**Background**

A group of injection-moulding plants buys its robot tooling on a yearly framework contract. Its take-out robots lift small round mouldings and need a miniature three-jaw pneumatic parallel gripper that centres the part. Mounting plates, fingers and switches are already in use at every plant, so the new gripper must exchange with the old ones. The maker is a small precision machining firm. It can grind only open faces and outside diameters, and one fitter assembles everything, with no matching of pieces.

**Goals**

- At least 14 N at each jaw, closing or opening, at 5 bar and 20 mm beyond the body's front face.
- 2 mm of travel at each jaw, all three together.
- Carry a 0.3 kg part at 1 g of robot acceleration, in rubber-faced fingers.
- 120 cycles a minute on filtered, unoiled air of 2 to 6 bar, at -10 to 60 °C.
- No more than 70 g without fingers.
- 2,000 grippers a year at a price of about €140, which means a factory cost near €70.

**Constraints**

- Fit inside a 40 mm circle with the jaws open, and within 40 mm of height without fingers.
- Mounting: M3 screws on a 25 mm circle, put in from either side. The plate has a 17 mm spigot 1 mm high and a 2 mm dowel on the same circle.
- Fingers: a seat 5 mm wide with two M3 threads 6 mm apart and a 2 mm cross key between them.
- Air: two M3 fittings with 8 mm hexagons, both on one side.
- Sensing: the plants' 4 mm round magnetic switches must tell open from closed.
- Plant fitters replace seals with hand tools, from trade stock.

---

**1. What the grip has to overcome**

A 0.3 kg part at 1 g of acceleration pulls with 0.3 × 9.81 × 2 = 5.9 N. Three jaws at 14 N with a friction of 0.3 hold 12.6 N, a margin of two. The harder case is the jaw itself. The finger is loaded 20 mm beyond the face, about 26 mm above the point where the jaw is driven, so the jaw tips in its guide and friction there eats the force.

**2. A 16 mm cylinder, loaded from the base**

The 17 mm locating recess caps any bore that is loaded from the base. A 20 mm piston would not pass it. I take 16 mm with a 6 mm stem.

- Closing is the weaker way: π/4 × (16² - 6²) = 173 mm², or 86 N at 5 bar.
- With 8 N assumed lost in the seals, each jaw gets 26 N along the axis.
- A 12 mm bore with the same stem gives 42 N, which leaves about 9 N at the finger.

**3. One wedge at 30° moves all three jaws**

Three bell cranks would also synchronise the jaws. With equal arms they leave about 13 N at a friction of 0.2. Unequal arms recover the force, but cranks and pins still add six pieces against the cost aim. One three-armed wedge does the job alone.

Its faces stand 30° from the axis. At a friction of 0.15, 26 N along the axis becomes 33 N at the jaw. The guide reactions add up to about 80 N and cost 12 N, so about 20 N reaches the finger.

- At 45° only 12 to 13 N would arrive.
- At 20° the piston needs 6.1 mm of stroke. That adds 2.2 mm each to cylinder and wedge pocket, 39.4 mm in all, and leaves a wedge 4 mm high about 0.9 mm of hold in the foot.
- At 30° the stroke is 3.9 mm.

**4. Hooks that pull as well as push**

Each arm ends in a slanted T-head, 4.8 mm wide on a 2.7 mm web, in a T-slot in the jaw's foot. The outer face opens the jaw and the two faces under the head close it. With the jaw closed the hold is 1.9 mm high. Each hook face is 0.85 mm wide and they bear about 14 MPa at 6 bar (51 N over 2 × 0.85 × 2.2 mm).

No wheel reaches into the hardened slot, so the hooks get 0.1 mm of play, which the air takes up at each grip. The play costs 0.12 mm of travel, and the jaw's 0.035 mm of play up and down in its guide another 0.02 mm: 3.9 × tan 30° - 0.12 - 0.02 = 2.11 mm. A stroke of 3.7 mm would give 2.00 mm, and any error on the short side would fail the gripper.

**5. Plain guides in a hard-anodised body**

Rolling guides would cut the friction, but two rails a jaw cost too much and would widen slots that have no room to grow. The jaws slide directly in T-slots: neck slot 5.05 mm, foot slot 8 × 4 mm, lips 3 mm thick (2 mm under the cap). A 0.5 mm relief in the floor leaves a ledge on each side and lets the wedge pocket breathe.

The foot runs 2.6 mm further inward than the neck, to lengthen the hold against tipping. At 6 bar one end of the foot still presses with about 80 N: (30 N × 26 mm + 38 N × 3 mm) / 11 mm. Hence hardened, ground jaws on hard anodising. The ground jaw is 0.07 mm smaller than its slot and coatings leave about 0.035 mm, so that nothing should need matching.

**6. A 30 mm body, and the thin walls that follow**

The body is aluminium 6061-T6 and weighs about 36 g. In steel it would weigh about 105 g. An M3 head on the 25 mm circle reaches a radius of 15.25 mm, so the bolt pockets break out through the side. A 34 mm body would close them, but adds about 15 g and passes 70 g.

The switch grooves run the full length at a radius of 12.3 mm, 28° either side of one pocket. That leaves about 0.75 mm to the pocket and 0.4 mm to the jaw slot.

**7. Air at both ends of the stroke**

The piston has a 10 mm hub on each face. The hubs are the end stops, on the dividing wall when open and on the rear plug when closed, and around them air has at least 122 mm² (π/4 × (16² - 10²)) of each piston face to start on. The rim above the piston's seal is only 0.6 mm thick, so that the full stroke still leaves 1.1 mm of height for the air over it. The wedge keeps 0.4 mm from the pocket's floor and 0.2 mm from the cap.

The 1 mm drillings are ample. At 50 mm/s the piston takes 10 cm³/s, or 13 m/s in the hole, and a stroke takes 0.08 s of a 0.5 s cycle.

The lower port opens into a 16.7 mm relief, so the piston's O-ring passes its edge untouched. Cones 1.1 mm long squeeze each O-ring to size.

**8. Bought parts**

- Nitrile O-rings 13 × 1.5, 6 × 1 and 15 × 1 suit the temperature range and are trade stock.
- A bonded washer seals the M3 × 8 piston bolt. At 0.9 N m the bolt clamps with about 1,500 N (0.9 / (0.2 × 0.003)), against the 104 N with which the air pulls the wedge down.
- A 17 × 1 circlip holds the plug against 136 N, about 7 MPa on its groove.
- A split, rubber-bonded magnet ring springs into the piston. I estimate 7 mT at the switch and 2 mT one stroke away, still to be tested.

The gripper carries no cable. Tubes, their check valve and switch leads belong to the robot.

**Making 2,000 a year**

A casting die would have to be paid off over few pieces, and bore and slots would still need machining. Everything starts as bar or sheet.

- Body: turned in two chuckings, milled, hard anodised.
- Jaws: 16MnCr5, milled from flat bar, case-hardened below the threads, ground on the guide faces, nickel-plated. The neck's root is relieved for the wheel.
- Wedge: 420 stainless, turned and milled, each head finished on an angle plate; hardened, with only the stem ground.
- Piston and plug: 6061-T6, turned and anodised.
- Cap: 1 mm 304 sheet, laser-cut and countersunk.

**Assembly and service**

1. Grease the stem seal and fit it in the dividing wall.
2. Grease the jaws and slide them in from outside, leaving them about 4 mm out.
3. Lower the wedge from the jaw side and halt it 6.2 to 7 mm high. Push each jaw in against its head's tip, then press the wedge home; the heads draw the jaws in.
4. Fit magnet and seal to the piston, and push it in from the base onto the stem.
5. Fit washer and bolt. The jaws keep the wedge from turning.
6. Fit the sealed plug, the circlip, then the cap and its three M2 screws.

For service the air is shut off and both sides of the cylinder are emptied through the hand vents in the air lines, then the circlip comes out and an M3 screw draws the plug. The stem seal needs the wedge out as well.

**Check against the brief**

- Grip: about 20 N closing and 23 N opening by calculation, 17 and 19 N at a friction of 0.2. To be tested.
- Travel: to be tested. Nominal sizes give 2.11 mm, a margin of 0.11 mm, and every gripper is gauged.
- Payload: to be tested with the grip. At 5 bar and a friction of 0.3, 14 N a jaw holds it twice over. At 2 bar about 6.8 N is left, which barely holds it (6.1 N against 5.9 N): the buyer has to say at what least pressure it is carried. Bare steel fingers on a smooth part are good for only 0.1 to 0.2 kg.
- Cycle rate, 2 to 6 bar, temperature: to be tested, with full stroke at 2 bar on each gripper.
- Mass: met, about 60 g.
- Size: met, 35 mm high and inside a 36 mm circle with the jaws open, 40 mm allowed for each.
- Plate, finger and air interfaces: met. The base has a 17 mm recess 1.5 mm deep, and through holes, M3 threads and a 2 mm dowel hole on the 25 mm circle; each jaw has a 5 mm neck, M3 threads 6 mm apart and a 2 mm cross slot. Both M3 ports lie on one side, 11 mm apart for hexagons 9.2 mm over corners.
- Switching: to be tested.
- Seals from trade stock, hand tools: met.
- Assembly without matching: not shown. The tolerances of slots, jaws and coatings have to be added up against the 0.035 mm of guide play and 0.1 mm of hook play.
- Cost: not costed; it has to be priced against the €70 before release. The single wedge, plain guides, standard seals and absence of dies serve it.

With nothing in the air lines the grip is lost with the air, and the robot drops or throws the part. So a double pilot-operated check valve with a hand vent for each line goes into the two air lines close to the gripper. Like the tubes it is the robot's, and neither the model nor the gripper's price includes it: the offer says that the plants have to buy and fit it (they have yet to agree), and the instructions forbid running without it. How long it holds the grip, and whether it opens at 2 bar, has to be tested before release.

Weak spots I accept:

- The slots have no wipers against dust.
- Guide play gives up to about 0.1 mm at the fingertip.
- The walls between switch grooves and jaw slots are 0.4 mm, and 0.8 mm of metal stands outside each bolt hole. I accept the 0.4 mm walls only if they last: their fatigue under the foot's 80 N has to be worked out, and the grooves moved if they fail.
- The rim between each bolt pocket and the cap's recess is 0.4 mm, and its broken edges leave only 0.05 mm at the face.

design.py (build123d, millimetres) builds the pieces and their assembly, and ends with product, the parts list, where each made piece names the folder of its shop programs. Its other words: bodies: what moves as one, the first standing still; joints: a tree, each at 0 in the pose drawn; flexible: thin and springy; stops: copies that meet at the end of a range; loops: pins that close a linkage; order: each copy with the way it comes from, and how far; show: about six seconds of the product at work; stands: false if it is held, hung or bolted down; mounted: what a wall, door or bench holds; along: threaded on before the wire is fixed; yearly: how many are made in a year; spec: the ratings, loads, sizes and flows of such a product; aside: pushed off its place meanwhile; drives: what moves each axis; tools: tool points with their payload.

FILE: design.py
"""Three-jaw pneumatic centric gripper with a 16 mm bore, drawn closed.

A double-acting piston carries a three-armed wedge. Each arm ends in a slanted
T-head that runs in a T-slot in the foot of one jaw: piston up opens, piston down closes.
"""
import math

from build123d import *


# Layout
JAWS = 3
JAW_ANGLES = [90 + 360 / JAWS * k for k in range(JAWS)]
BOLT_ANGLES = [a - 180 / JAWS for a in JAW_ANGLES]  # bolt pockets and cap screws lie midway between the jaws
WEDGE_ANGLE = 30  # from the axis
PISTON_STROKE = 3.9  # 2.1 mm at each jaw once the hooks' play is taken up
SLOPE = math.tan(math.radians(WEDGE_ANGLE))
JAW_STROKE = PISTON_STROKE * SLOPE
GUIDE_PLAY = 0.07  # ground jaw in its slot; hard anodising and nickel leave 0.035
HOOK_PLAY = 0.1  # the air takes it up at every grip; wide because no wheel reaches into the hardened T-slot
EDGE = 0.2  # broken edges and small lead-ins
LEAD = 0.3  # lead-ins
SEAL_LEAD = 1.1  # length of the 15 to 18 degree cones that squeeze an O-ring to size

# Threads: major diameter, pitch, tap drill
M2, M3 = (2, 0.4, 1.6), (3, 0.5, 2.5)
DRILL_POINT = 140

# Body, outside
BODY_D, BODY_H = 30, 32
FACE_CHAMFER = 1
BASE_CHAMFER = 0.5
BOLT_CIRCLE, BOLT_HOLE = 25, 3.4  # for ISO 4762 M3 from the jaw side
POCKET_W, POCKET_DEPTH, POCKET_BACK = 6.5, 6, 9.6  # POCKET_BACK: from the axis
POCKET_BLEND, HEAD_SEAT_D = 0.5, 5.7  # the seat for the screw's head is cut flat through the blend
BASE_THREAD_DEPTH, BASE_DRILLED = 6, 7.5  # M3 on the bolt circle under each jaw, for mounting from the base
PIN_D, PIN_DEPTH, PIN_DRILLED, PIN_ANGLE = 2, 2.5, 3.2, 180  # 2 H9 for an ISO 2338 dowel, on the bolt circle
SWITCH_D, SWITCH_MOUTH, SWITCH_R = 4.2, 3, 12.3  # grooves for 4 mm round magnetic switches
SWITCH_SPREAD = 28  # either side of the first bolt pocket
SWITCH_ANGLES = [BOLT_ANGLES[0] - SWITCH_SPREAD, BOLT_ANGLES[0] + SWITCH_SPREAD]

# Body, jaw guides
NECK_W = 4.98  # the jaw's neck: 5 h9 when plated, it also locates the finger
NECK_SLOT_W, LIP_T, LIP_EDGE = NECK_W + GUIDE_PLAY, 3, 0.3
FOOT_SLOT_W, FOOT_SLOT_H = 8, 4
FLOOR_RELIEF = 0.5
GUIDE_Z = BODY_H - LIP_T - FOOT_SLOT_H  # the ledges that the jaws run on

# Body, cylinder and wedge pocket
BORE = 16  # H7
SPIGOT_D, SPIGOT_DEPTH, SPIGOT_LEAD = 17, 1.5, 0.6  # H9 locating recess of the mounting face
CLIP_GROOVE_D, CLIP_GROOVE_W = 17.8, 1.1  # DIN 472 17 x 1
PLUG_PLAY = 0.1
PORT_RELIEF_D = 16.7  # the lower port opens here, where the piston's O-ring (16.6 at most) passes untouched
STEM_HOLE = 6  # H7
WALL_T = 4  # dividing wall
STEM_GROOVE_D, STEM_GROOVE_W = 7.6, 1.4  # for O-ring 6 x 1
HUB_POCKET_D = 8
ARM_POCKET_R, ARM_POCKET_CORNER = 10, 2.2  # each neck slot runs on down for the wedge's arm, and leaves lips and ledges whole

# Body, air ports: M3 x 0.5 for gasket fittings
PORT_ANGLE = 120  # between jaw 1 and the next bolt hole
PORT_SEAT_D, PORT_SEAT_DEPTH = 9.5, 0.5  # clears the corners of a fitting's 8 mm hexagon
PORT_THREAD_DEPTH, PORT_DRILLED = 4, 5  # from the seat
AIR_HOLE = 1
PORT_INSET = 0.7  # from each end of the cylinder

# Cap and its screws
CAP_D, CAP_GAP, CAP_NOTCH_GAP = 18, 0.2, 0.5  # CAP_NOTCH_GAP: before each closed jaw
CAP_T = 1
RECESS_EDGE = 0.15  # broken edge round the cap
CAP_NOTCH_W, CAP_CORNER = 5.5, 0.5
CAP_SCREW_CIRCLE, CAP_SINK_D = 13, 4
CAP_HOLE, CAP_SCREW_L = 2.6, 4
CAP_SCREW_HEAD, CAP_SCREW_RIM = 3.5, 0.1  # JCIS 10-70 countersunk M2
CROSS_SPAN, CROSS_W, CROSS_DEPTH = 2.2, 0.5, 1.1
CAP_SCREW_TURN = 40
CAP_THREAD_DEPTH, CAP_DRILLED = 4, 5
CAP_Z = BODY_H - CAP_T

# Jaw
JAW_R = 5  # from the axis to the inner boss, closed
JAW_L, JAW_H = 10, 10
FOOT_W, FOOT_H = FOOT_SLOT_W - 0.2, FOOT_SLOT_H - GUIDE_PLAY
KEY_W, KEY_DEPTH = 2, 2  # H9 cross slot that locates the finger
FINGER_PITCH = 6  # two M3 for the finger
FINGER_THREAD_DEPTH, FINGER_DRILLED = 5, 5.9
FINGER_HOLES = [JAW_L / 2 - FINGER_PITCH / 2, JAW_L / 2 + FINGER_PITCH / 2]
FINGER_SINK_D = 3.3
BOSS_EDGE, JAW_CORNER = 0.15, 0.3
ROOT_RELIEF_W, ROOT_RELIEF_DEPTH = 0.5, 0.25
NOSE_L = 2.6  # the foot runs on inward under the cap
HOOK_SLOT_W, HOOK_SLOT_T = 6, 1.5  # slanted T-slot
HOOK_LIP_T, HOOK_GAP = 2.2, 3.1  # its lips and the gap between them
HOOK_RAMP, HOOK_RAMP_AT = 20, 2.4  # lead-in for the head: the slot widens into the lips; angle, and centre up the slope from the neck
HOOK_FLARE, HOOK_FLARE_AT = 30, 0.5  # lead-in for the web: the gap flares; angle, and start up the slope from the neck

# Rear plug
PLUG_D, PLUG_H = SPIGOT_D - 0.06, 3.6
PLUG_BOSS_D, PLUG_BOSS_H = 8, 0.8
PULLER_THREAD_DEPTH, PULLER_DRILLED = 2, 2.8  # blind M3 by which the plug is drawn out
PLUG_GROOVE_D, PLUG_GROOVE_W, PLUG_LAND = 15.4, 1.4, 1.3  # for O-ring 15 x 1

# Piston
PISTON_D, PISTON_H = BORE - 0.1, 8.5
PISTON_HUB_D, PISTON_HUB_H = 10, 1.1  # end stops that leave room for the air
PISTON_LAND = 0.8  # the rim above the seal is 0.6, for the sake of the stroke
SEAL_GROOVE_D, SEAL_GROOVE_W = 13.5, 2  # for O-ring 13 x 1.5
MAGNET_OD, MAGNET_ID, MAGNET_T, MAGNET_GROOVE_W = 15.5, 12, 2, 2.1
MAGNET_SPLIT = 0.5  # the ring is sprung open to pass the piston's rim
STEM_SEAT_DEPTH = 2
BOLT_CLEAR, BOLT_SINK_D, BOLT_SINK_DEPTH = 3.2, 7, 4.6
MAGNET_GROOVE_Z = PISTON_HUB_H + PISTON_LAND
SEAL_GROOVE_Z = MAGNET_GROOVE_Z + MAGNET_GROOVE_W + PISTON_LAND

# Bought parts
CLIP_T, CLIP_LUG, CLIP_B, CLIP_HOLE, CLIP_GAP = 1, 3.9, 2.1, 1.7, 4.2  # DIN 472 17 x 1
PISTON_SEAL, STEM_SEAL, PLUG_SEAL = (13, 1.5), (6, 1), (15, 1)  # bore and cord
BOLT_L, BOLT_HEAD_D, BOLT_HEAD_H, BOLT_KEY, BOLT_KEY_DEPTH = 8, 5.5, 3, 2.5, 1.5  # ISO 4762 M3 x 8
WASHER_ID, WASHER_WEB, WASHER_OD, WASHER_T, WASHER_LIP = 3.05, 4.09, 6.35, 1.22, 0.15  # bonded seal size 001

# Heights above the base, closed
PLUG_Z = SPIGOT_DEPTH + CLIP_T
PISTON_Z = PLUG_Z + PLUG_H
SHOULDER_Z = PISTON_Z - LEAD + PLUG_PLAY  # the 45 degree shoulder that stops the plug by its chamfer
WALL_Z = PISTON_Z + PISTON_H + PISTON_STROKE
FLOOR_Z = WALL_Z + WALL_T
STEM_SEAL_Z = WALL_Z + WALL_T / 2
PORT_ZS = [PISTON_Z + PORT_INSET, WALL_Z - PORT_INSET]  # opens, closes
PORT_RELIEF_Z = PORT_ZS[0] + AIR_HOLE / 2 + LEAD
PORT_SEAT_R = BODY_D / 2 - PORT_SEAT_DEPTH

# Wedge
WEDGE_D, WEDGE_H, WEDGE_LIFT = 16, 4, 0.4  # WEDGE_LIFT: over the pocket's floor
HEAD_W, HEAD_T, WEB_W = 4.8, HOOK_SLOT_T - HOOK_PLAY, 2.7  # the heads pass down the neck slots, which clock them
HEAD_GROOVE_W, ARM_ROOT = 2.6, 2.5  # groove behind each head, radius between the arms
WEDGE_Z = FLOOR_Z + WEDGE_LIFT
STEM_D, STEM_L = STEM_HOLE - 0.04, WEDGE_Z - (PISTON_Z + PISTON_H - STEM_SEAT_DEPTH)
STEM_RELIEF_D, STEM_RELIEF_W = 5.6, 1  # run-out for the grinding wheel
STEM_THREAD_DEPTH, STEM_DRILLED = 6, 7.5
ENTRY_OUT = WEDGE_D / 2 - JAW_R  # a jaw stands so far out when its neck meets the tip of the raised wedge


def slant(x, z):
    """A plane at the wedge's angle through (x, 0, z). Its x runs down the slope, its normal points out and up."""
    a = math.radians(WEDGE_ANGLE)
    return Plane((x, 0, z), x_dir=(math.sin(a), 0, -math.cos(a)), z_dir=(math.cos(a), 0, math.sin(a)))


HOOK_PLANE = slant(0, FOOT_H)  # back of the T-slot, in the jaw
HEAD_PLANE = slant(JAW_R, GUIDE_Z + FOOT_H - WEDGE_Z).offset(-HOOK_PLAY / 2)  # outer face of a head, in the wedge
UP = (Align.CENTER, Align.CENTER, Align.MIN)
DOWN = (Align.CENTER, Align.CENTER, Align.MAX)
OUTWARD = (Align.MIN, Align.CENTER)


def blind_hole(drill, drilled, wide, deep, mouth):
    """The room of a tapped or reamed hole below z = 0, with its chamfered mouth and the drill's point."""
    point = drill / 2 / math.tan(math.radians(DRILL_POINT / 2))
    with BuildPart(mode=Mode.PRIVATE) as hole:
        with BuildSketch(Plane.XZ):
            Polygon((0, 0), (mouth / 2, 0), (wide / 2, (wide - mouth) / 2), (wide / 2, -deep), (drill / 2, -deep),
                    (drill / 2, -drilled), (0, -drilled - point), align=None)
        revolve(axis=Axis.Z)
    return hole.part


def bolt_pocket():
    """The room of a bolt pocket below z = 0, about the body's rim: a blended floor and a broken edge."""
    with BuildPart(mode=Mode.PRIVATE) as pocket:
        with BuildSketch(Plane.XY.offset(-EDGE)) as outline:
            SlotOverall(BODY_D - 2 * POCKET_BACK, POCKET_W)
        extrude(amount=EDGE - POCKET_DEPTH)
        fillet(pocket.edges().group_by(Axis.Z)[0], POCKET_BLEND)
        extrude(outline.sketch, amount=2 * EDGE, taper=-45)
    return pocket.part


def make_body():
    r, spigot, bore, stem = BODY_D / 2, SPIGOT_D / 2, BORE / 2, STEM_HOLE / 2
    neck, foot, lip, relief = NECK_SLOT_W / 2, FOOT_SLOT_W / 2, BODY_H - LIP_T, GUIDE_Z - FLOOR_RELIEF
    clip_top, recess, port_relief = SPIGOT_DEPTH + CLIP_GROOVE_W, CAP_D / 2 + CAP_GAP, PORT_RELIEF_D / 2
    base_hole = blind_hole(M3[2], BASE_DRILLED, M3[0], BASE_THREAD_DEPTH, M3[0] + EDGE)
    cap_hole = blind_hole(M2[2], CAP_DRILLED, M2[0], CAP_THREAD_DEPTH, CAP_HOLE)
    pin_hole = blind_hole(PIN_D - EDGE, PIN_DRILLED, PIN_D, PIN_DEPTH, PIN_D + 2 * LEAD)
    port = blind_hole(M3[2], PORT_DRILLED, M3[0], PORT_THREAD_DEPTH, M3[0] + EDGE)
    pocket = bolt_pocket()
    with BuildPart() as body:
        # turned barrel: locating recess, plug seat, port relief, cylinder, stem guide, wedge pocket and cap recess
        with BuildSketch(Plane.XZ):
            Polygon((spigot + LEAD, 0), (r - BASE_CHAMFER, 0), (r, BASE_CHAMFER), (r, BODY_H - FACE_CHAMFER), (r - FACE_CHAMFER, BODY_H),
                    (recess + RECESS_EDGE, BODY_H), (recess, BODY_H - RECESS_EDGE), (recess, CAP_Z), (HUB_POCKET_D / 2, CAP_Z), (HUB_POCKET_D / 2, FLOOR_Z),
                    (stem + LEAD, FLOOR_Z), (stem, FLOOR_Z - LEAD), (stem, WALL_Z + EDGE), (stem + EDGE, WALL_Z), (bore, WALL_Z),
                    (bore, PORT_RELIEF_Z + SEAL_LEAD), (port_relief, PORT_RELIEF_Z), (port_relief, SHOULDER_Z + spigot - port_relief), (spigot, SHOULDER_Z),
                    (spigot, clip_top + SEAL_LEAD), (spigot + LEAD, clip_top), (spigot, clip_top), (spigot, SPIGOT_LEAD), align=None)
            with Locations((0, SPIGOT_DEPTH)):
                Rectangle(CLIP_GROOVE_D / 2, CLIP_GROOVE_W, align=Align.MIN, mode=Mode.SUBTRACT)
            with Locations((0, STEM_SEAL_Z)):
                Rectangle(STEM_GROOVE_D / 2, STEM_GROOVE_W, align=OUTWARD, mode=Mode.SUBTRACT)
        revolve(axis=Axis.Z)

        # T-slots; the neck runs on below the ledges as a relief
        with BuildSketch(*[Plane.YZ.rotated((0, 0, a)) for a in JAW_ANGLES]):
            Polygon((0, relief), (neck, relief), (neck, GUIDE_Z), (foot, GUIDE_Z), (foot, lip), (neck + LIP_EDGE, lip), (neck, lip + LIP_EDGE),
                    (neck, BODY_H), (0, BODY_H), align=None)
            mirror(about=Plane.YZ)
        extrude(amount=r + 1, mode=Mode.SUBTRACT)

        # room for the wedge's arms
        with BuildSketch(Plane.XY.offset(FLOOR_Z)):
            with PolarLocations(ARM_POCKET_R / 2, JAWS, JAW_ANGLES[0]):
                RectangleRounded(ARM_POCKET_R, NECK_SLOT_W, ARM_POCKET_CORNER)
        extrude(amount=relief - FLOOR_Z, mode=Mode.SUBTRACT)

        # bolt pockets
        with Locations((0, 0, BODY_H)):
            with PolarLocations(r, JAWS, BOLT_ANGLES[0]):
                add(pocket, mode=Mode.SUBTRACT)

        # bolt holes, with a flat seat for the head and both edges broken
        with Locations((0, 0, BODY_H - POCKET_DEPTH)):
            with PolarLocations(BOLT_CIRCLE / 2, JAWS, BOLT_ANGLES[0]):
                Cylinder(HEAD_SEAT_D / 2, POCKET_DEPTH, align=UP, mode=Mode.SUBTRACT)
                Cone(BOLT_HOLE / 2, BOLT_HOLE / 2 + EDGE, EDGE, align=DOWN, mode=Mode.SUBTRACT)
        with PolarLocations(BOLT_CIRCLE / 2, JAWS, BOLT_ANGLES[0]):
            Cylinder(BOLT_HOLE / 2, BODY_H, align=UP, mode=Mode.SUBTRACT)
            Cone(BOLT_HOLE / 2 + EDGE, BOLT_HOLE / 2, EDGE, align=UP, mode=Mode.SUBTRACT)

        # switch grooves, chamfered at the jaw face
        with BuildSketch():
            with Locations(*[Rot(0, 0, a) * Pos(SWITCH_R, 0) for a in SWITCH_ANGLES]):
                Circle(SWITCH_D / 2)
                Rectangle(SWITCH_D, SWITCH_MOUTH, align=OUTWARD)
        extrude(amount=BODY_H, mode=Mode.SUBTRACT)
        with Locations(*[Rot(0, 0, a) * Pos(SWITCH_R, 0, BODY_H) for a in SWITCH_ANGLES]):
            Cone(SWITCH_D / 2, SWITCH_D / 2 + LEAD, LEAD, align=DOWN, mode=Mode.SUBTRACT)

        # threads for the cap; threads and dowel hole in the base
        with Locations((0, 0, CAP_Z)):
            with PolarLocations(CAP_SCREW_CIRCLE / 2, JAWS, BOLT_ANGLES[0]):
                add(cap_hole, mode=Mode.SUBTRACT)
        with Locations(*[Rot(0, 0, a) * Pos(BOLT_CIRCLE / 2, 0) * Rot(180, 0, 0) for a in JAW_ANGLES]):
            add(base_hole, mode=Mode.SUBTRACT)
        with Locations(Rot(0, 0, PIN_ANGLE) * Pos(BOLT_CIRCLE / 2, 0) * Rot(180, 0, 0)):
            add(pin_hole, mode=Mode.SUBTRACT)

        # air ports: seat, thread and drilling
        with Locations(*[Rot(0, 0, PORT_ANGLE) * Pos(PORT_SEAT_R, 0, z) * Rot(0, 90, 0) for z in PORT_ZS]):
            Cylinder(PORT_SEAT_D / 2, 2 * PORT_SEAT_DEPTH, align=UP, mode=Mode.SUBTRACT)
            add(port, mode=Mode.SUBTRACT)
            Cylinder(AIR_HOLE / 2, 2 * (PORT_SEAT_R - bore + 1), mode=Mode.SUBTRACT)
    return body.part


def make_jaw():
    """x runs outward from the inner boss's inner face, z up from the sole."""
    finger_hole = blind_hole(M3[2], FINGER_DRILLED, M3[0], FINGER_THREAD_DEPTH, FINGER_SINK_D)
    with BuildPart() as jaw:
        # foot and neck; the nose is chamfered above and below, so that it enters its slot and doesn't scrape it
        with BuildSketch() as foot:
            with Locations((-NOSE_L, 0)):
                Rectangle(NOSE_L + JAW_L, FOOT_W, align=OUTWARD)
            chamfer(foot.vertices(), JAW_CORNER)
        extrude(amount=FOOT_H)
        chamfer(jaw.edges().group_by(Axis.Z)[0], JAW_CORNER)
        chamfer(jaw.edges().group_by(Axis.Z)[-1].sort_by(Axis.X)[0], LEAD)
        with BuildSketch(Plane.XY.offset(FOOT_H)) as neck:
            Rectangle(JAW_L, NECK_W, align=OUTWARD)
            chamfer(neck.vertices().group_by(Axis.X)[-1], JAW_CORNER)
        extrude(amount=JAW_H - FOOT_H)

        # grinding reliefs at the neck's root
        with BuildSketch(Plane.XY.offset(FOOT_H)):
            with Locations((0, NECK_W / 2), (0, -NECK_W / 2)):
                Rectangle(JAW_L, 2 * ROOT_RELIEF_DEPTH, align=OUTWARD)
        extrude(amount=ROOT_RELIEF_W, mode=Mode.SUBTRACT)

        # the finger's seat: cross slot and two threads
        with Locations((JAW_L / 2, 0, JAW_H - KEY_DEPTH)):
            Box(KEY_W, FOOT_W, KEY_DEPTH, align=UP, mode=Mode.SUBTRACT)
        chamfer(jaw.edges().group_by(Axis.Z)[-1], BOSS_EDGE)
        with Locations(*[(x, 0, JAW_H) for x in FINGER_HOLES]):
            add(finger_hole, mode=Mode.SUBTRACT)

        # slanted hook: the nose's face, the gap between the lips, and the T-slot behind them
        for width, behind, deep in ((2 * FOOT_W, HOOK_SLOT_T + HOOK_LIP_T, NOSE_L), (HOOK_GAP, HOOK_SLOT_T, HOOK_LIP_T), (HOOK_SLOT_W, 0, HOOK_SLOT_T)):
            with BuildSketch(HOOK_PLANE.offset(-behind)):
                Rectangle(2 * JAW_H, width)
            extrude(amount=-deep, mode=Mode.SUBTRACT)

        # lead-ins at the T-slot's mouth: a ramp behind the lips, and a flare between them
        lips, ramp = HOOK_PLANE.offset(-HOOK_SLOT_T), math.radians(HOOK_RAMP)
        with BuildSketch(lips):
            with Locations((-HOOK_RAMP_AT, 0)):
                Circle(HOOK_SLOT_W / 2)
        extrude(amount=HOOK_SLOT_W / 2, dir=-lips.x_dir * math.cos(ramp) - lips.z_dir * math.sin(ramp), mode=Mode.SUBTRACT)
        with BuildSketch(lips):
            with Locations((-HOOK_FLARE_AT - HOOK_LIP_T / 2, 0)):
                Trapezoid(HOOK_GAP + 2 * HOOK_LIP_T * math.tan(math.radians(HOOK_FLARE)), HOOK_LIP_T, 90 - HOOK_FLARE, rotation=-90)
        extrude(amount=-HOOK_LIP_T, mode=Mode.SUBTRACT)
    return jaw.part


def make_wedge():
    """z = 0 is the underside of the arms; the first arm points along x."""
    stem, relief = STEM_D / 2, STEM_RELIEF_D / 2
    bolt_hole = blind_hole(M3[2], STEM_DRILLED, M3[0], STEM_THREAD_DEPTH, M3[0] + 2 * EDGE)
    with BuildPart() as wedge:
        # three arms
        with BuildSketch() as star:
            with PolarLocations(0, JAWS):
                Rectangle(WEDGE_D, HEAD_W, align=OUTWARD)
            fillet(star.vertices().sort_by_distance((0, 0, 0))[:JAWS], ARM_ROOT)
            Circle(WEDGE_D / 2, mode=Mode.INTERSECT)
        extrude(amount=WEDGE_H)

        # each arm's slanted face, and the two grooves that leave its T-head
        for k in range(JAWS):
            face = Plane(Rot(0, 0, 360 / JAWS * k) * HEAD_PLANE.location)
            with BuildSketch(face):
                Rectangle(WEDGE_D, 2 * HEAD_W)
            extrude(amount=WEDGE_H, mode=Mode.SUBTRACT)
            with BuildSketch(face.offset(-HEAD_T)):
                Rectangle(WEDGE_D, 2 * HEAD_W)
                Rectangle(WEDGE_D, WEB_W, mode=Mode.SUBTRACT)
            extrude(amount=-HEAD_GROOVE_W, mode=Mode.SUBTRACT)

        # lead-ins under each head: its tip and both flanks
        chamfer(wedge.edges().group_by(Axis.Z)[0].sort_by(lambda edge: edge.center().length)[-3 * JAWS:], LEAD)

        # stem, with the thread for the piston bolt
        with BuildSketch(Plane.XZ):
            Polygon((0, 0), (0, -STEM_L), (stem - LEAD, -STEM_L), (stem, SEAL_LEAD - STEM_L), (stem, -STEM_RELIEF_W),
                    (relief, -STEM_RELIEF_W), (relief, 0), align=None)
        revolve(axis=Axis.Z)
        with Locations(Pos(0, 0, -STEM_L) * Rot(180, 0, 0)):
            add(bolt_hole, mode=Mode.SUBTRACT)
    return wedge.part


def make_piston():
    """z = 0 is the rear hub's face."""
    r, hub, seat, sink = PISTON_D / 2, PISTON_HUB_D / 2, STEM_HOLE / 2, BOLT_SINK_D / 2
    low, high, floor = PISTON_HUB_H, PISTON_H - PISTON_HUB_H, PISTON_H - STEM_SEAT_DEPTH
    with BuildPart() as piston:
        with BuildSketch(Plane.XZ):
            Polygon((sink + LEAD, 0), (hub - EDGE, 0), (hub, EDGE), (hub, low), (r - LEAD, low), (r, low + LEAD),
                    (r, high - LEAD), (r - LEAD, high), (hub, high), (hub, PISTON_H - EDGE), (hub - EDGE, PISTON_H),
                    (seat + LEAD, PISTON_H), (seat, PISTON_H - LEAD), (seat, floor), (BOLT_CLEAR / 2, floor),
                    (BOLT_CLEAR / 2, BOLT_SINK_DEPTH), (sink, BOLT_SINK_DEPTH), (sink, LEAD), align=None)
            for d, z, width in ((SEAL_GROOVE_D, SEAL_GROOVE_Z, SEAL_GROOVE_W), (MAGNET_ID, MAGNET_GROOVE_Z, MAGNET_GROOVE_W)):
                with Locations((d / 2, z)):
                    Rectangle(r, width, align=Align.MIN, mode=Mode.SUBTRACT)
        revolve(axis=Axis.Z)
    return piston.part


def make_plug():
    """z = 0 is the face that bears on the circlip."""
    r, boss = PLUG_D / 2, PLUG_BOSS_D / 2
    puller_hole = blind_hole(M3[2], PULLER_DRILLED, M3[0], PULLER_THREAD_DEPTH, M3[0] + EDGE)
    with BuildPart() as plug:
        with BuildSketch(Plane.XZ):
            Polygon((0, -PLUG_BOSS_H), (boss - EDGE, -PLUG_BOSS_H), (boss, EDGE - PLUG_BOSS_H), (boss, 0), (r, 0),
                    (r, PLUG_H - LEAD), (r - LEAD, PLUG_H), (0, PLUG_H), align=None)
            with Locations((PLUG_GROOVE_D / 2, PLUG_LAND)):
                Rectangle(r, PLUG_GROOVE_W, align=Align.MIN, mode=Mode.SUBTRACT)
        revolve(axis=Axis.Z)
        with Locations(Pos(0, 0, -PLUG_BOSS_H) * Rot(180, 0, 0)):
            add(puller_hole, mode=Mode.SUBTRACT)
    return plug.part


def cap_outline():
    """A disc with a notch for each jaw's inner boss."""
    with BuildSketch(mode=Mode.PRIVATE) as outline:
        Circle(CAP_D / 2)
        with PolarLocations(JAW_R - CAP_NOTCH_GAP, JAWS, JAW_ANGLES[0]):
            Rectangle(CAP_D / 2, CAP_NOTCH_W, align=OUTWARD, mode=Mode.SUBTRACT)
        corners = outline.vertices().sort_by_distance((0, 0, 0))
        fillet(corners[-2 * JAWS:], CAP_CORNER)
        fillet(outline.vertices().sort_by_distance((0, 0, 0))[:2 * JAWS], CAP_GAP)
    return outline.sketch


def make_cap():
    outline = cap_outline()
    with BuildPart() as cap:
        extrude(outline, amount=CAP_T)
        with Locations((0, 0, CAP_T)):
            with PolarLocations(CAP_SCREW_CIRCLE / 2, JAWS, BOLT_ANGLES[0]):
                CounterSinkHole(CAP_HOLE / 2, CAP_SINK_D / 2, counter_sink_angle=90)
    return cap.part


def make_cap_screw():
    """z = 0 is the top of the head."""
    r, head = M2[0] / 2, CAP_SCREW_HEAD / 2
    with BuildPart() as screw:
        with BuildSketch(Plane.XZ):
            Polygon((0, 0), (0, -CAP_SCREW_L), (r - EDGE, -CAP_SCREW_L), (r, EDGE - CAP_SCREW_L), (r, r - head - CAP_SCREW_RIM),
                    (head, -CAP_SCREW_RIM), (head, 0), align=None)
        revolve(axis=Axis.Z)
        with BuildSketch(Plane.XZ, Plane.YZ):  # cross recess
            Polygon((-CROSS_SPAN / 2, 0), (-CROSS_W / 2, -CROSS_DEPTH), (CROSS_W / 2, -CROSS_DEPTH), (CROSS_SPAN / 2, 0), align=None)
        extrude(amount=CROSS_W / 2, both=True, mode=Mode.SUBTRACT)
    return screw.part


def make_piston_bolt():
    with BuildPart() as bolt:
        Cylinder(BOLT_HEAD_D / 2, BOLT_HEAD_H, align=UP)
        with Locations((0, 0, -BOLT_L)):
            Cylinder(M3[0] / 2, BOLT_L, align=UP)
        ends = bolt.edges().filter_by(GeomType.CIRCLE).sort_by(Axis.Z)
        chamfer([ends[0], ends[-1]], LEAD)
        with BuildSketch(Plane.XY.offset(BOLT_HEAD_H)):
            RegularPolygon(BOLT_KEY / 2, 6, major_radius=False)
        extrude(amount=-BOLT_KEY_DEPTH, mode=Mode.SUBTRACT)
    return bolt.part


def make_bolt_seal_ring():
    with BuildPart() as ring:
        with BuildSketch():
            Circle(WASHER_OD / 2)
            Circle(WASHER_WEB / 2, mode=Mode.SUBTRACT)
        extrude(amount=WASHER_T)
    return ring.part


def make_bolt_seal_lip():
    """Drawn free: it stands out on both sides, into the head and the piston."""
    r, web = WASHER_ID / 2, WASHER_WEB / 2
    near, far = r + (web - r) / 4, r + (web - r) / 2
    with BuildPart() as lip:
        with BuildSketch(Plane.XZ):
            Polygon((r, 0.3 * WASHER_T), (near, -WASHER_LIP), (far, -WASHER_LIP), (web, 0), (web, WASHER_T),
                    (far, WASHER_T + WASHER_LIP), (near, WASHER_T + WASHER_LIP), (r, 0.7 * WASHER_T), align=None)
        revolve(axis=Axis.Z)
    return lip.part


def o_ring(bore, cord):
    with BuildPart() as ring:
        Torus((bore + cord) / 2, cord / 2)
    return ring.part


def make_piston_seal():
    return o_ring(*PISTON_SEAL)


def make_stem_seal():
    return o_ring(*STEM_SEAL)


def make_plug_seal():
    return o_ring(*PLUG_SEAL)


def make_magnet():
    with BuildPart() as magnet:
        with BuildSketch():
            Circle(MAGNET_OD / 2)
            Circle(MAGNET_ID / 2, mode=Mode.SUBTRACT)
            Rectangle(MAGNET_OD, MAGNET_SPLIT, align=(Align.MAX, Align.CENTER), mode=Mode.SUBTRACT)
        extrude(amount=MAGNET_T)
    return magnet.part


def make_circlip():
    """Drawn sprung into its groove, with the gap at -y."""
    outer = CLIP_GROOVE_D / 2
    reach, across = outer - CLIP_LUG + CLIP_HOLE, CLIP_GAP / 2 + CLIP_HOLE  # a plier hole from the axis, and from the gap's middle
    turn = math.asin(across / reach)
    with BuildPart() as ring:
        with BuildSketch() as flat:
            Circle(outer + CLIP_B)
            with Locations((0, -0.2 * CLIP_B)):
                Circle(outer - 0.8 * CLIP_B, mode=Mode.SUBTRACT)  # the ring thins towards its lugs
            with Locations(Rot(0, 0, math.degrees(turn)) * Pos(-CLIP_GAP / 4, -outer)):
                Rectangle(2 * CLIP_HOLE + CLIP_GAP / 2, 2 * CLIP_LUG)
            mirror(about=Plane.YZ)
            Circle(outer, mode=Mode.INTERSECT)
            Rectangle(CLIP_GAP, 2 * outer, align=(Align.CENTER, Align.MAX), mode=Mode.SUBTRACT)
            fillet(flat.vertices(), 0.2 * CLIP_B)
            with Locations(*[(side * across, -reach * math.cos(turn)) for side in (-1, 1)]):
                Circle(CLIP_HOLE / 2, mode=Mode.SUBTRACT)
        extrude(amount=CLIP_T)
    return ring.part


def polar(r, angle, z=0.0):
    return [r * math.cos(math.radians(angle)), r * math.sin(math.radians(angle)), z]


WASHER_Z = PISTON_Z + BOLT_SINK_DEPTH - WASHER_T
CAP_SCREW_Z = BODY_H - (CAP_SINK_D - CAP_SCREW_HEAD) / 2 + CAP_SCREW_RIM

if __name__ == "__main__":
    jaw, cap_screw = make_jaw(), make_cap_screw()
    assembly = Compound(children=[
        Location() * make_body(),  # Body-1
        *[Rot(0, 0, a) * Pos(JAW_R, 0, GUIDE_Z) * jaw for a in JAW_ANGLES],  # Jaw
        Pos(0, 0, WEDGE_Z) * Rot(0, 0, JAW_ANGLES[0]) * make_wedge(),  # Wedge-1
        Pos(0, 0, PISTON_Z) * make_piston(),  # Piston-1
        Pos(0, 0, PISTON_Z + SEAL_GROOVE_Z + SEAL_GROOVE_W / 2) * make_piston_seal(),  # Piston seal-1
        Pos(0, 0, PISTON_Z + MAGNET_GROOVE_Z + (MAGNET_GROOVE_W - MAGNET_T) / 2) * make_magnet(),  # Magnet ring-1
        Pos(0, 0, WASHER_Z) * make_bolt_seal_ring(),  # Bolt seal ring-1
        Pos(0, 0, WASHER_Z) * make_bolt_seal_lip(),  # Bolt seal lip-1
        Pos(0, 0, WASHER_Z) * Rot(180, 0, 0) * make_piston_bolt(),  # Piston bolt-1
        Pos(0, 0, STEM_SEAL_Z) * make_stem_seal(),  # Stem seal-1
        Pos(0, 0, PLUG_Z) * make_plug(),  # Rear plug-1
        Pos(0, 0, PLUG_Z + PLUG_LAND + PLUG_GROOVE_W / 2) * make_plug_seal(),  # Plug seal-1
        Pos(0, 0, SPIGOT_DEPTH) * make_circlip(),  # Circlip-1
        Pos(0, 0, CAP_Z) * make_cap(),  # Cap-1
        *[Pos(*polar(CAP_SCREW_CIRCLE / 2, a, CAP_SCREW_Z)) * Rot(0, 0, CAP_SCREW_TURN) * cap_screw for a in BOLT_ANGLES],  # Cap screw
    ])

# Ratings
RATED_BAR, MOST_BAR = 5, 6
PULL_AREA = math.pi / 4 * (BORE ** 2 - STEM_HOLE ** 2)  # closing, the weaker way
GRIP_NEWTONS, FINGER_L = 14, 20  # a jaw, closing, at the rated pressure
HOOK_Z = (GUIDE_Z + WEDGE_Z + WEDGE_H) / 2  # middle of a head's hold in its jaw
HOOK_R = JAW_R + (GUIDE_Z + FOOT_H - HOOK_Z) * SLOPE - HOOK_SLOT_T / 2 / math.cos(math.radians(WEDGE_ANGLE))
JAW_NAMES = [(f"jaw {k + 1}", f"Jaw-{k + 1}", a) for k, a in enumerate(JAW_ANGLES)]
JAW_MIDDLE = JAW_R + JAW_L / 2
BONDED_SEAL = "bonded seal size 001 for 6 BA and M3, 3.05 x 6.35 x 1.22, nitrile"
MAGNET = f"split rubber-bonded neodymium (NdFeB) ring magnet {MAGNET_OD} x {MAGNET_ID} x {MAGNET_T}, Br 0.5 T, magnetised along"

# Force at 5 bar: 86 N less 8 N in the seals, shared by three 30 degree hooks, with a friction of 0.15 in the greased hooks and guides,
# gives about 20 N a jaw closing and 23 N opening, 20 mm from the face; 17 N and 19 N with a friction of 0.2.
# Payload: the rated 3 x 14 N are 14 times the weight of 0.3 kg. Rubber-faced or form-fitting fingers (friction 0.3 or more)
# hold it twice over at 1 g of acceleration; bare steel fingers on a smooth part are good for 0.1 to 0.2 kg.
# Lubrication: seals, bore, stem, hooks and guides are greased at assembly with lithium grease NLGI 2, fit for nitrile; the air needs no oil.
# Supply: filtered air to ISO 8573-1 class 7:4:4, 2 to 6 bar, from the robot's 5/2 valve. The lower port opens the jaws, the upper one closes them.
# A double pilot-operated check valve with a hand vent for each line sits in the robot's two air lines, close to the gripper.
# The gripper has no electrics; the user's 24 V magnetic switches lie in the two grooves and sense the magnet ring. It gives 7 mT on
# a groove's axis and 2 mT one stroke away, so a switch that works at 3 mT (solid state) or 5 mT (reed) tells open from closed.
product = {
    "name": "Three-jaw pneumatic centric gripper, 16 mm bore",
    "yearly": 2000,
    "pieces": {
        "Body": {"folder": "body", "material": "aluminium 6061-T6", "finish": "satin hard anodised aluminium"},
        "Jaw": {"folder": "jaw", "material": "case-hardening steel 16MnCr5", "finish": "grey steel"},
        "Wedge": {"folder": "wedge", "material": "stainless steel 420", "finish": "stainless steel"},
        "Piston": {"folder": "piston", "material": "aluminium 6061-T6", "finish": "anodised aluminium"},
        "Rear plug": {"folder": "rear_plug", "material": "aluminium 6061-T6", "finish": "anodised aluminium"},
        "Cap": {"folder": "cap", "material": "stainless steel 304", "finish": "polished stainless steel"},
        "Cap screw": {"bought": "countersunk cross-recess screw M2 x 4, JCIS 10-70, head 3.5", "material": "steel", "finish": "nickel", "grams": 0.1,
                      "threads": [{"male": True, "d": M2[0], "pitch": M2[1], "from": [0, 0, -CAP_T], "to": [0, 0, -CAP_SCREW_L]}]},
        "Piston bolt": {"bought": "ISO4762 M3x8"},
        "Bolt seal ring": {"bought": BONDED_SEAL, "material": "zinc steel", "finish": "zinc steel", "grams": 0.18},
        "Bolt seal lip": {"bought": BONDED_SEAL, "material": "rubber NBR", "finish": "black rubber", "grams": 0.01},
        "Piston seal": {"bought": "ORING 13x1.5", "material": "rubber NBR", "finish": "black rubber"},
        "Stem seal": {"bought": "ORING 6x1", "material": "rubber NBR", "finish": "black rubber"},
        "Plug seal": {"bought": "ORING 15x1", "material": "rubber NBR", "finish": "black rubber"},
        "Magnet ring": {"bought": MAGNET, "material": "rubber NBR", "finish": "dark grey rubber", "grams": 0.8},
        "Circlip": {"bought": "bore circlip DIN 472 17 x 1, groove 17.8 x 1.1", "material": "spring steel", "finish": "blackened spring steel", "grams": 0.7,
                    "flexible": True},
    },
    "bodies": {
        "housing": ["Body-1"],
        "piston": ["Piston-1", "Wedge-1", "Piston seal-1", "Magnet ring-1", "Bolt seal ring-1", "Bolt seal lip-1", "Piston bolt-1"],
        **{name: [copy] for name, copy, _ in JAW_NAMES},
    },
    "joints": [
        {"name": "piston", "type": "slide", "on": "housing", "moves": "piston", "at": [0, 0, STEM_SEAL_Z], "axis": [0, 0, 1], "range": [0, PISTON_STROKE]},
        *[{"name": name, "type": "slide", "on": "housing", "moves": name, "at": polar(JAW_MIDDLE, a, GUIDE_Z + FOOT_H / 2),
           "axis": polar(1, a), "range": [0, JAW_STROKE]} for name, _, a in JAW_NAMES],
    ],
    "loops": [{"between": [name, "piston"], "type": "slot", "at": polar(HOOK_R, a, HOOK_Z), "axis": polar(1, a + 90),
               "along": polar(-math.sin(math.radians(WEDGE_ANGLE)), a, math.cos(math.radians(WEDGE_ANGLE)))} for name, _, a in JAW_NAMES],
    "stops": [
        {"joint": "piston", "at": 0, "between": ["Piston-1", "Rear plug-1"]},
        {"joint": "piston", "at": PISTON_STROKE, "between": ["Piston-1", "Body-1"]},
    ],
    "drives": [{"joint": "piston", "by": ["Body-1", "Piston-1"], "rated": round(PULL_AREA * RATED_BAR / 10), "peak": round(PULL_AREA * MOST_BAR / 10),
                "speed": 50, "brake": False}],
    # the user's three fingers hold the part on the axis; its whole weight is put on one jaw
    "tools": [{"on": "Jaw-1", "at": [0, 0, BODY_H + FINGER_L], "payload_kg": 0.3}],
    "order": [
        {"put": ["Body-1"]},
        # grease the seal and fill its groove
        {"put": ["Stem seal-1"], "from": [0, 0, 1], "travel": 15},
        # grease lips, ledges and neck slots, and fill each jaw's T-slot; the jaws are left about 4 out
        *[{"put": [copy], "from": polar(1, a), "travel": 15} for _, copy, a in JAW_NAMES],
        # grease stem and heads. The stem hole centres the wedge and the neck slots clock it. Halt it 6.2 to 7 above its place, where its seal holds it,
        # and push each jaw in until its neck stops on the head's tip. Then press the wedge home: the heads enter the T-slots and draw the jaws in.
        {"put": ["Wedge-1"], "from": [0, 0, 1], "travel": 25, "aside": {copy: polar(ENTRY_OUT, a) for _, copy, a in JAW_NAMES}},
        {"group": "piston", "steps": [
            {"put": ["Piston-1"]},
            {"put": ["Magnet ring-1"], "from": [0, 0, -1], "travel": 8},
            {"put": ["Piston seal-1"], "from": [0, 0, 1], "travel": 8}]},
        # grease the bore, its lead-in and the piston seal
        {"put": ["@piston"], "from": [0, 0, -1], "travel": 20},
        {"put": ["Bolt seal ring-1", "Bolt seal lip-1"], "from": [0, 0, -1], "travel": 15},
        # medium threadlocker, 0.9 N m; the jaws hold the wedge against the key
        {"put": ["Piston bolt-1"], "from": [0, 0, -1], "travel": 22},
        {"group": "plug", "steps": [
            {"put": ["Rear plug-1"]},
            {"put": ["Plug seal-1"], "from": [0, 0, 1], "travel": 5}]},
        # grease the plug seal
        {"put": ["@plug"], "from": [0, 0, -1], "travel": 10},
        {"put": ["Circlip-1"], "from": [0, 0, -1], "travel": 6},
        {"put": ["Cap-1"], "from": [0, 0, 1], "travel": 8},
        # low-strength threadlocker, 0.15 N m
        {"put": [f"Cap screw-{k + 1}" for k in range(JAWS)], "from": [0, 0, 1], "travel": 10},
    ],
    "show": [
        {"move": {"piston": PISTON_STROKE}, "seconds": 1.5},
        {"move": {"piston": 0}, "seconds": 1.5},
        *[{"move": {"piston": to}, "seconds": 0.75} for to in (PISTON_STROKE, 0, PISTON_STROKE, 0)],
    ],
    "stands": False,
    "mounted": ["Body-1"],
    "spec": {
        "size": [BODY_D, BODY_D, GUIDE_Z + JAW_H],
        "grams": 60,
        "mates": [["Body-1", f"PCD {BOLT_CIRCLE}"], ["Body-1", "M3"], ["Jaw-1", "M3"]],
        # the one piston serves all three jaws; their three forces are put on one
        "work": [{"drive": "piston", "by": "fluid", "out": "jaw 1", "travel": 2, "newtons": JAWS * GRIP_NEWTONS, "rated": round(PULL_AREA * RATED_BAR / 10)}],
        "loads": [
            {"in": "Body-1", "bar": MOST_BAR},
            *[{"on": copy, "newtons": GRIP_NEWTONS * MOST_BAR / RATED_BAR, "way": polar(1, a), "at": polar(JAW_MIDDLE, a, BODY_H + FINGER_L)} for _, copy, a in JAW_NAMES],
        ],
        "flows": [{"of": "air", "bar": MOST_BAR, "in": polar(PORT_SEAT_R - 1, PORT_ANGLE, z), "out": polar((BORE + PISTON_HUB_D) / 4, PORT_ANGLE, z),
                   "open": {"piston": at}, "bore": AIR_HOLE} for z, at in zip(PORT_ZS, (0, PISTON_STROKE))],
    },
}
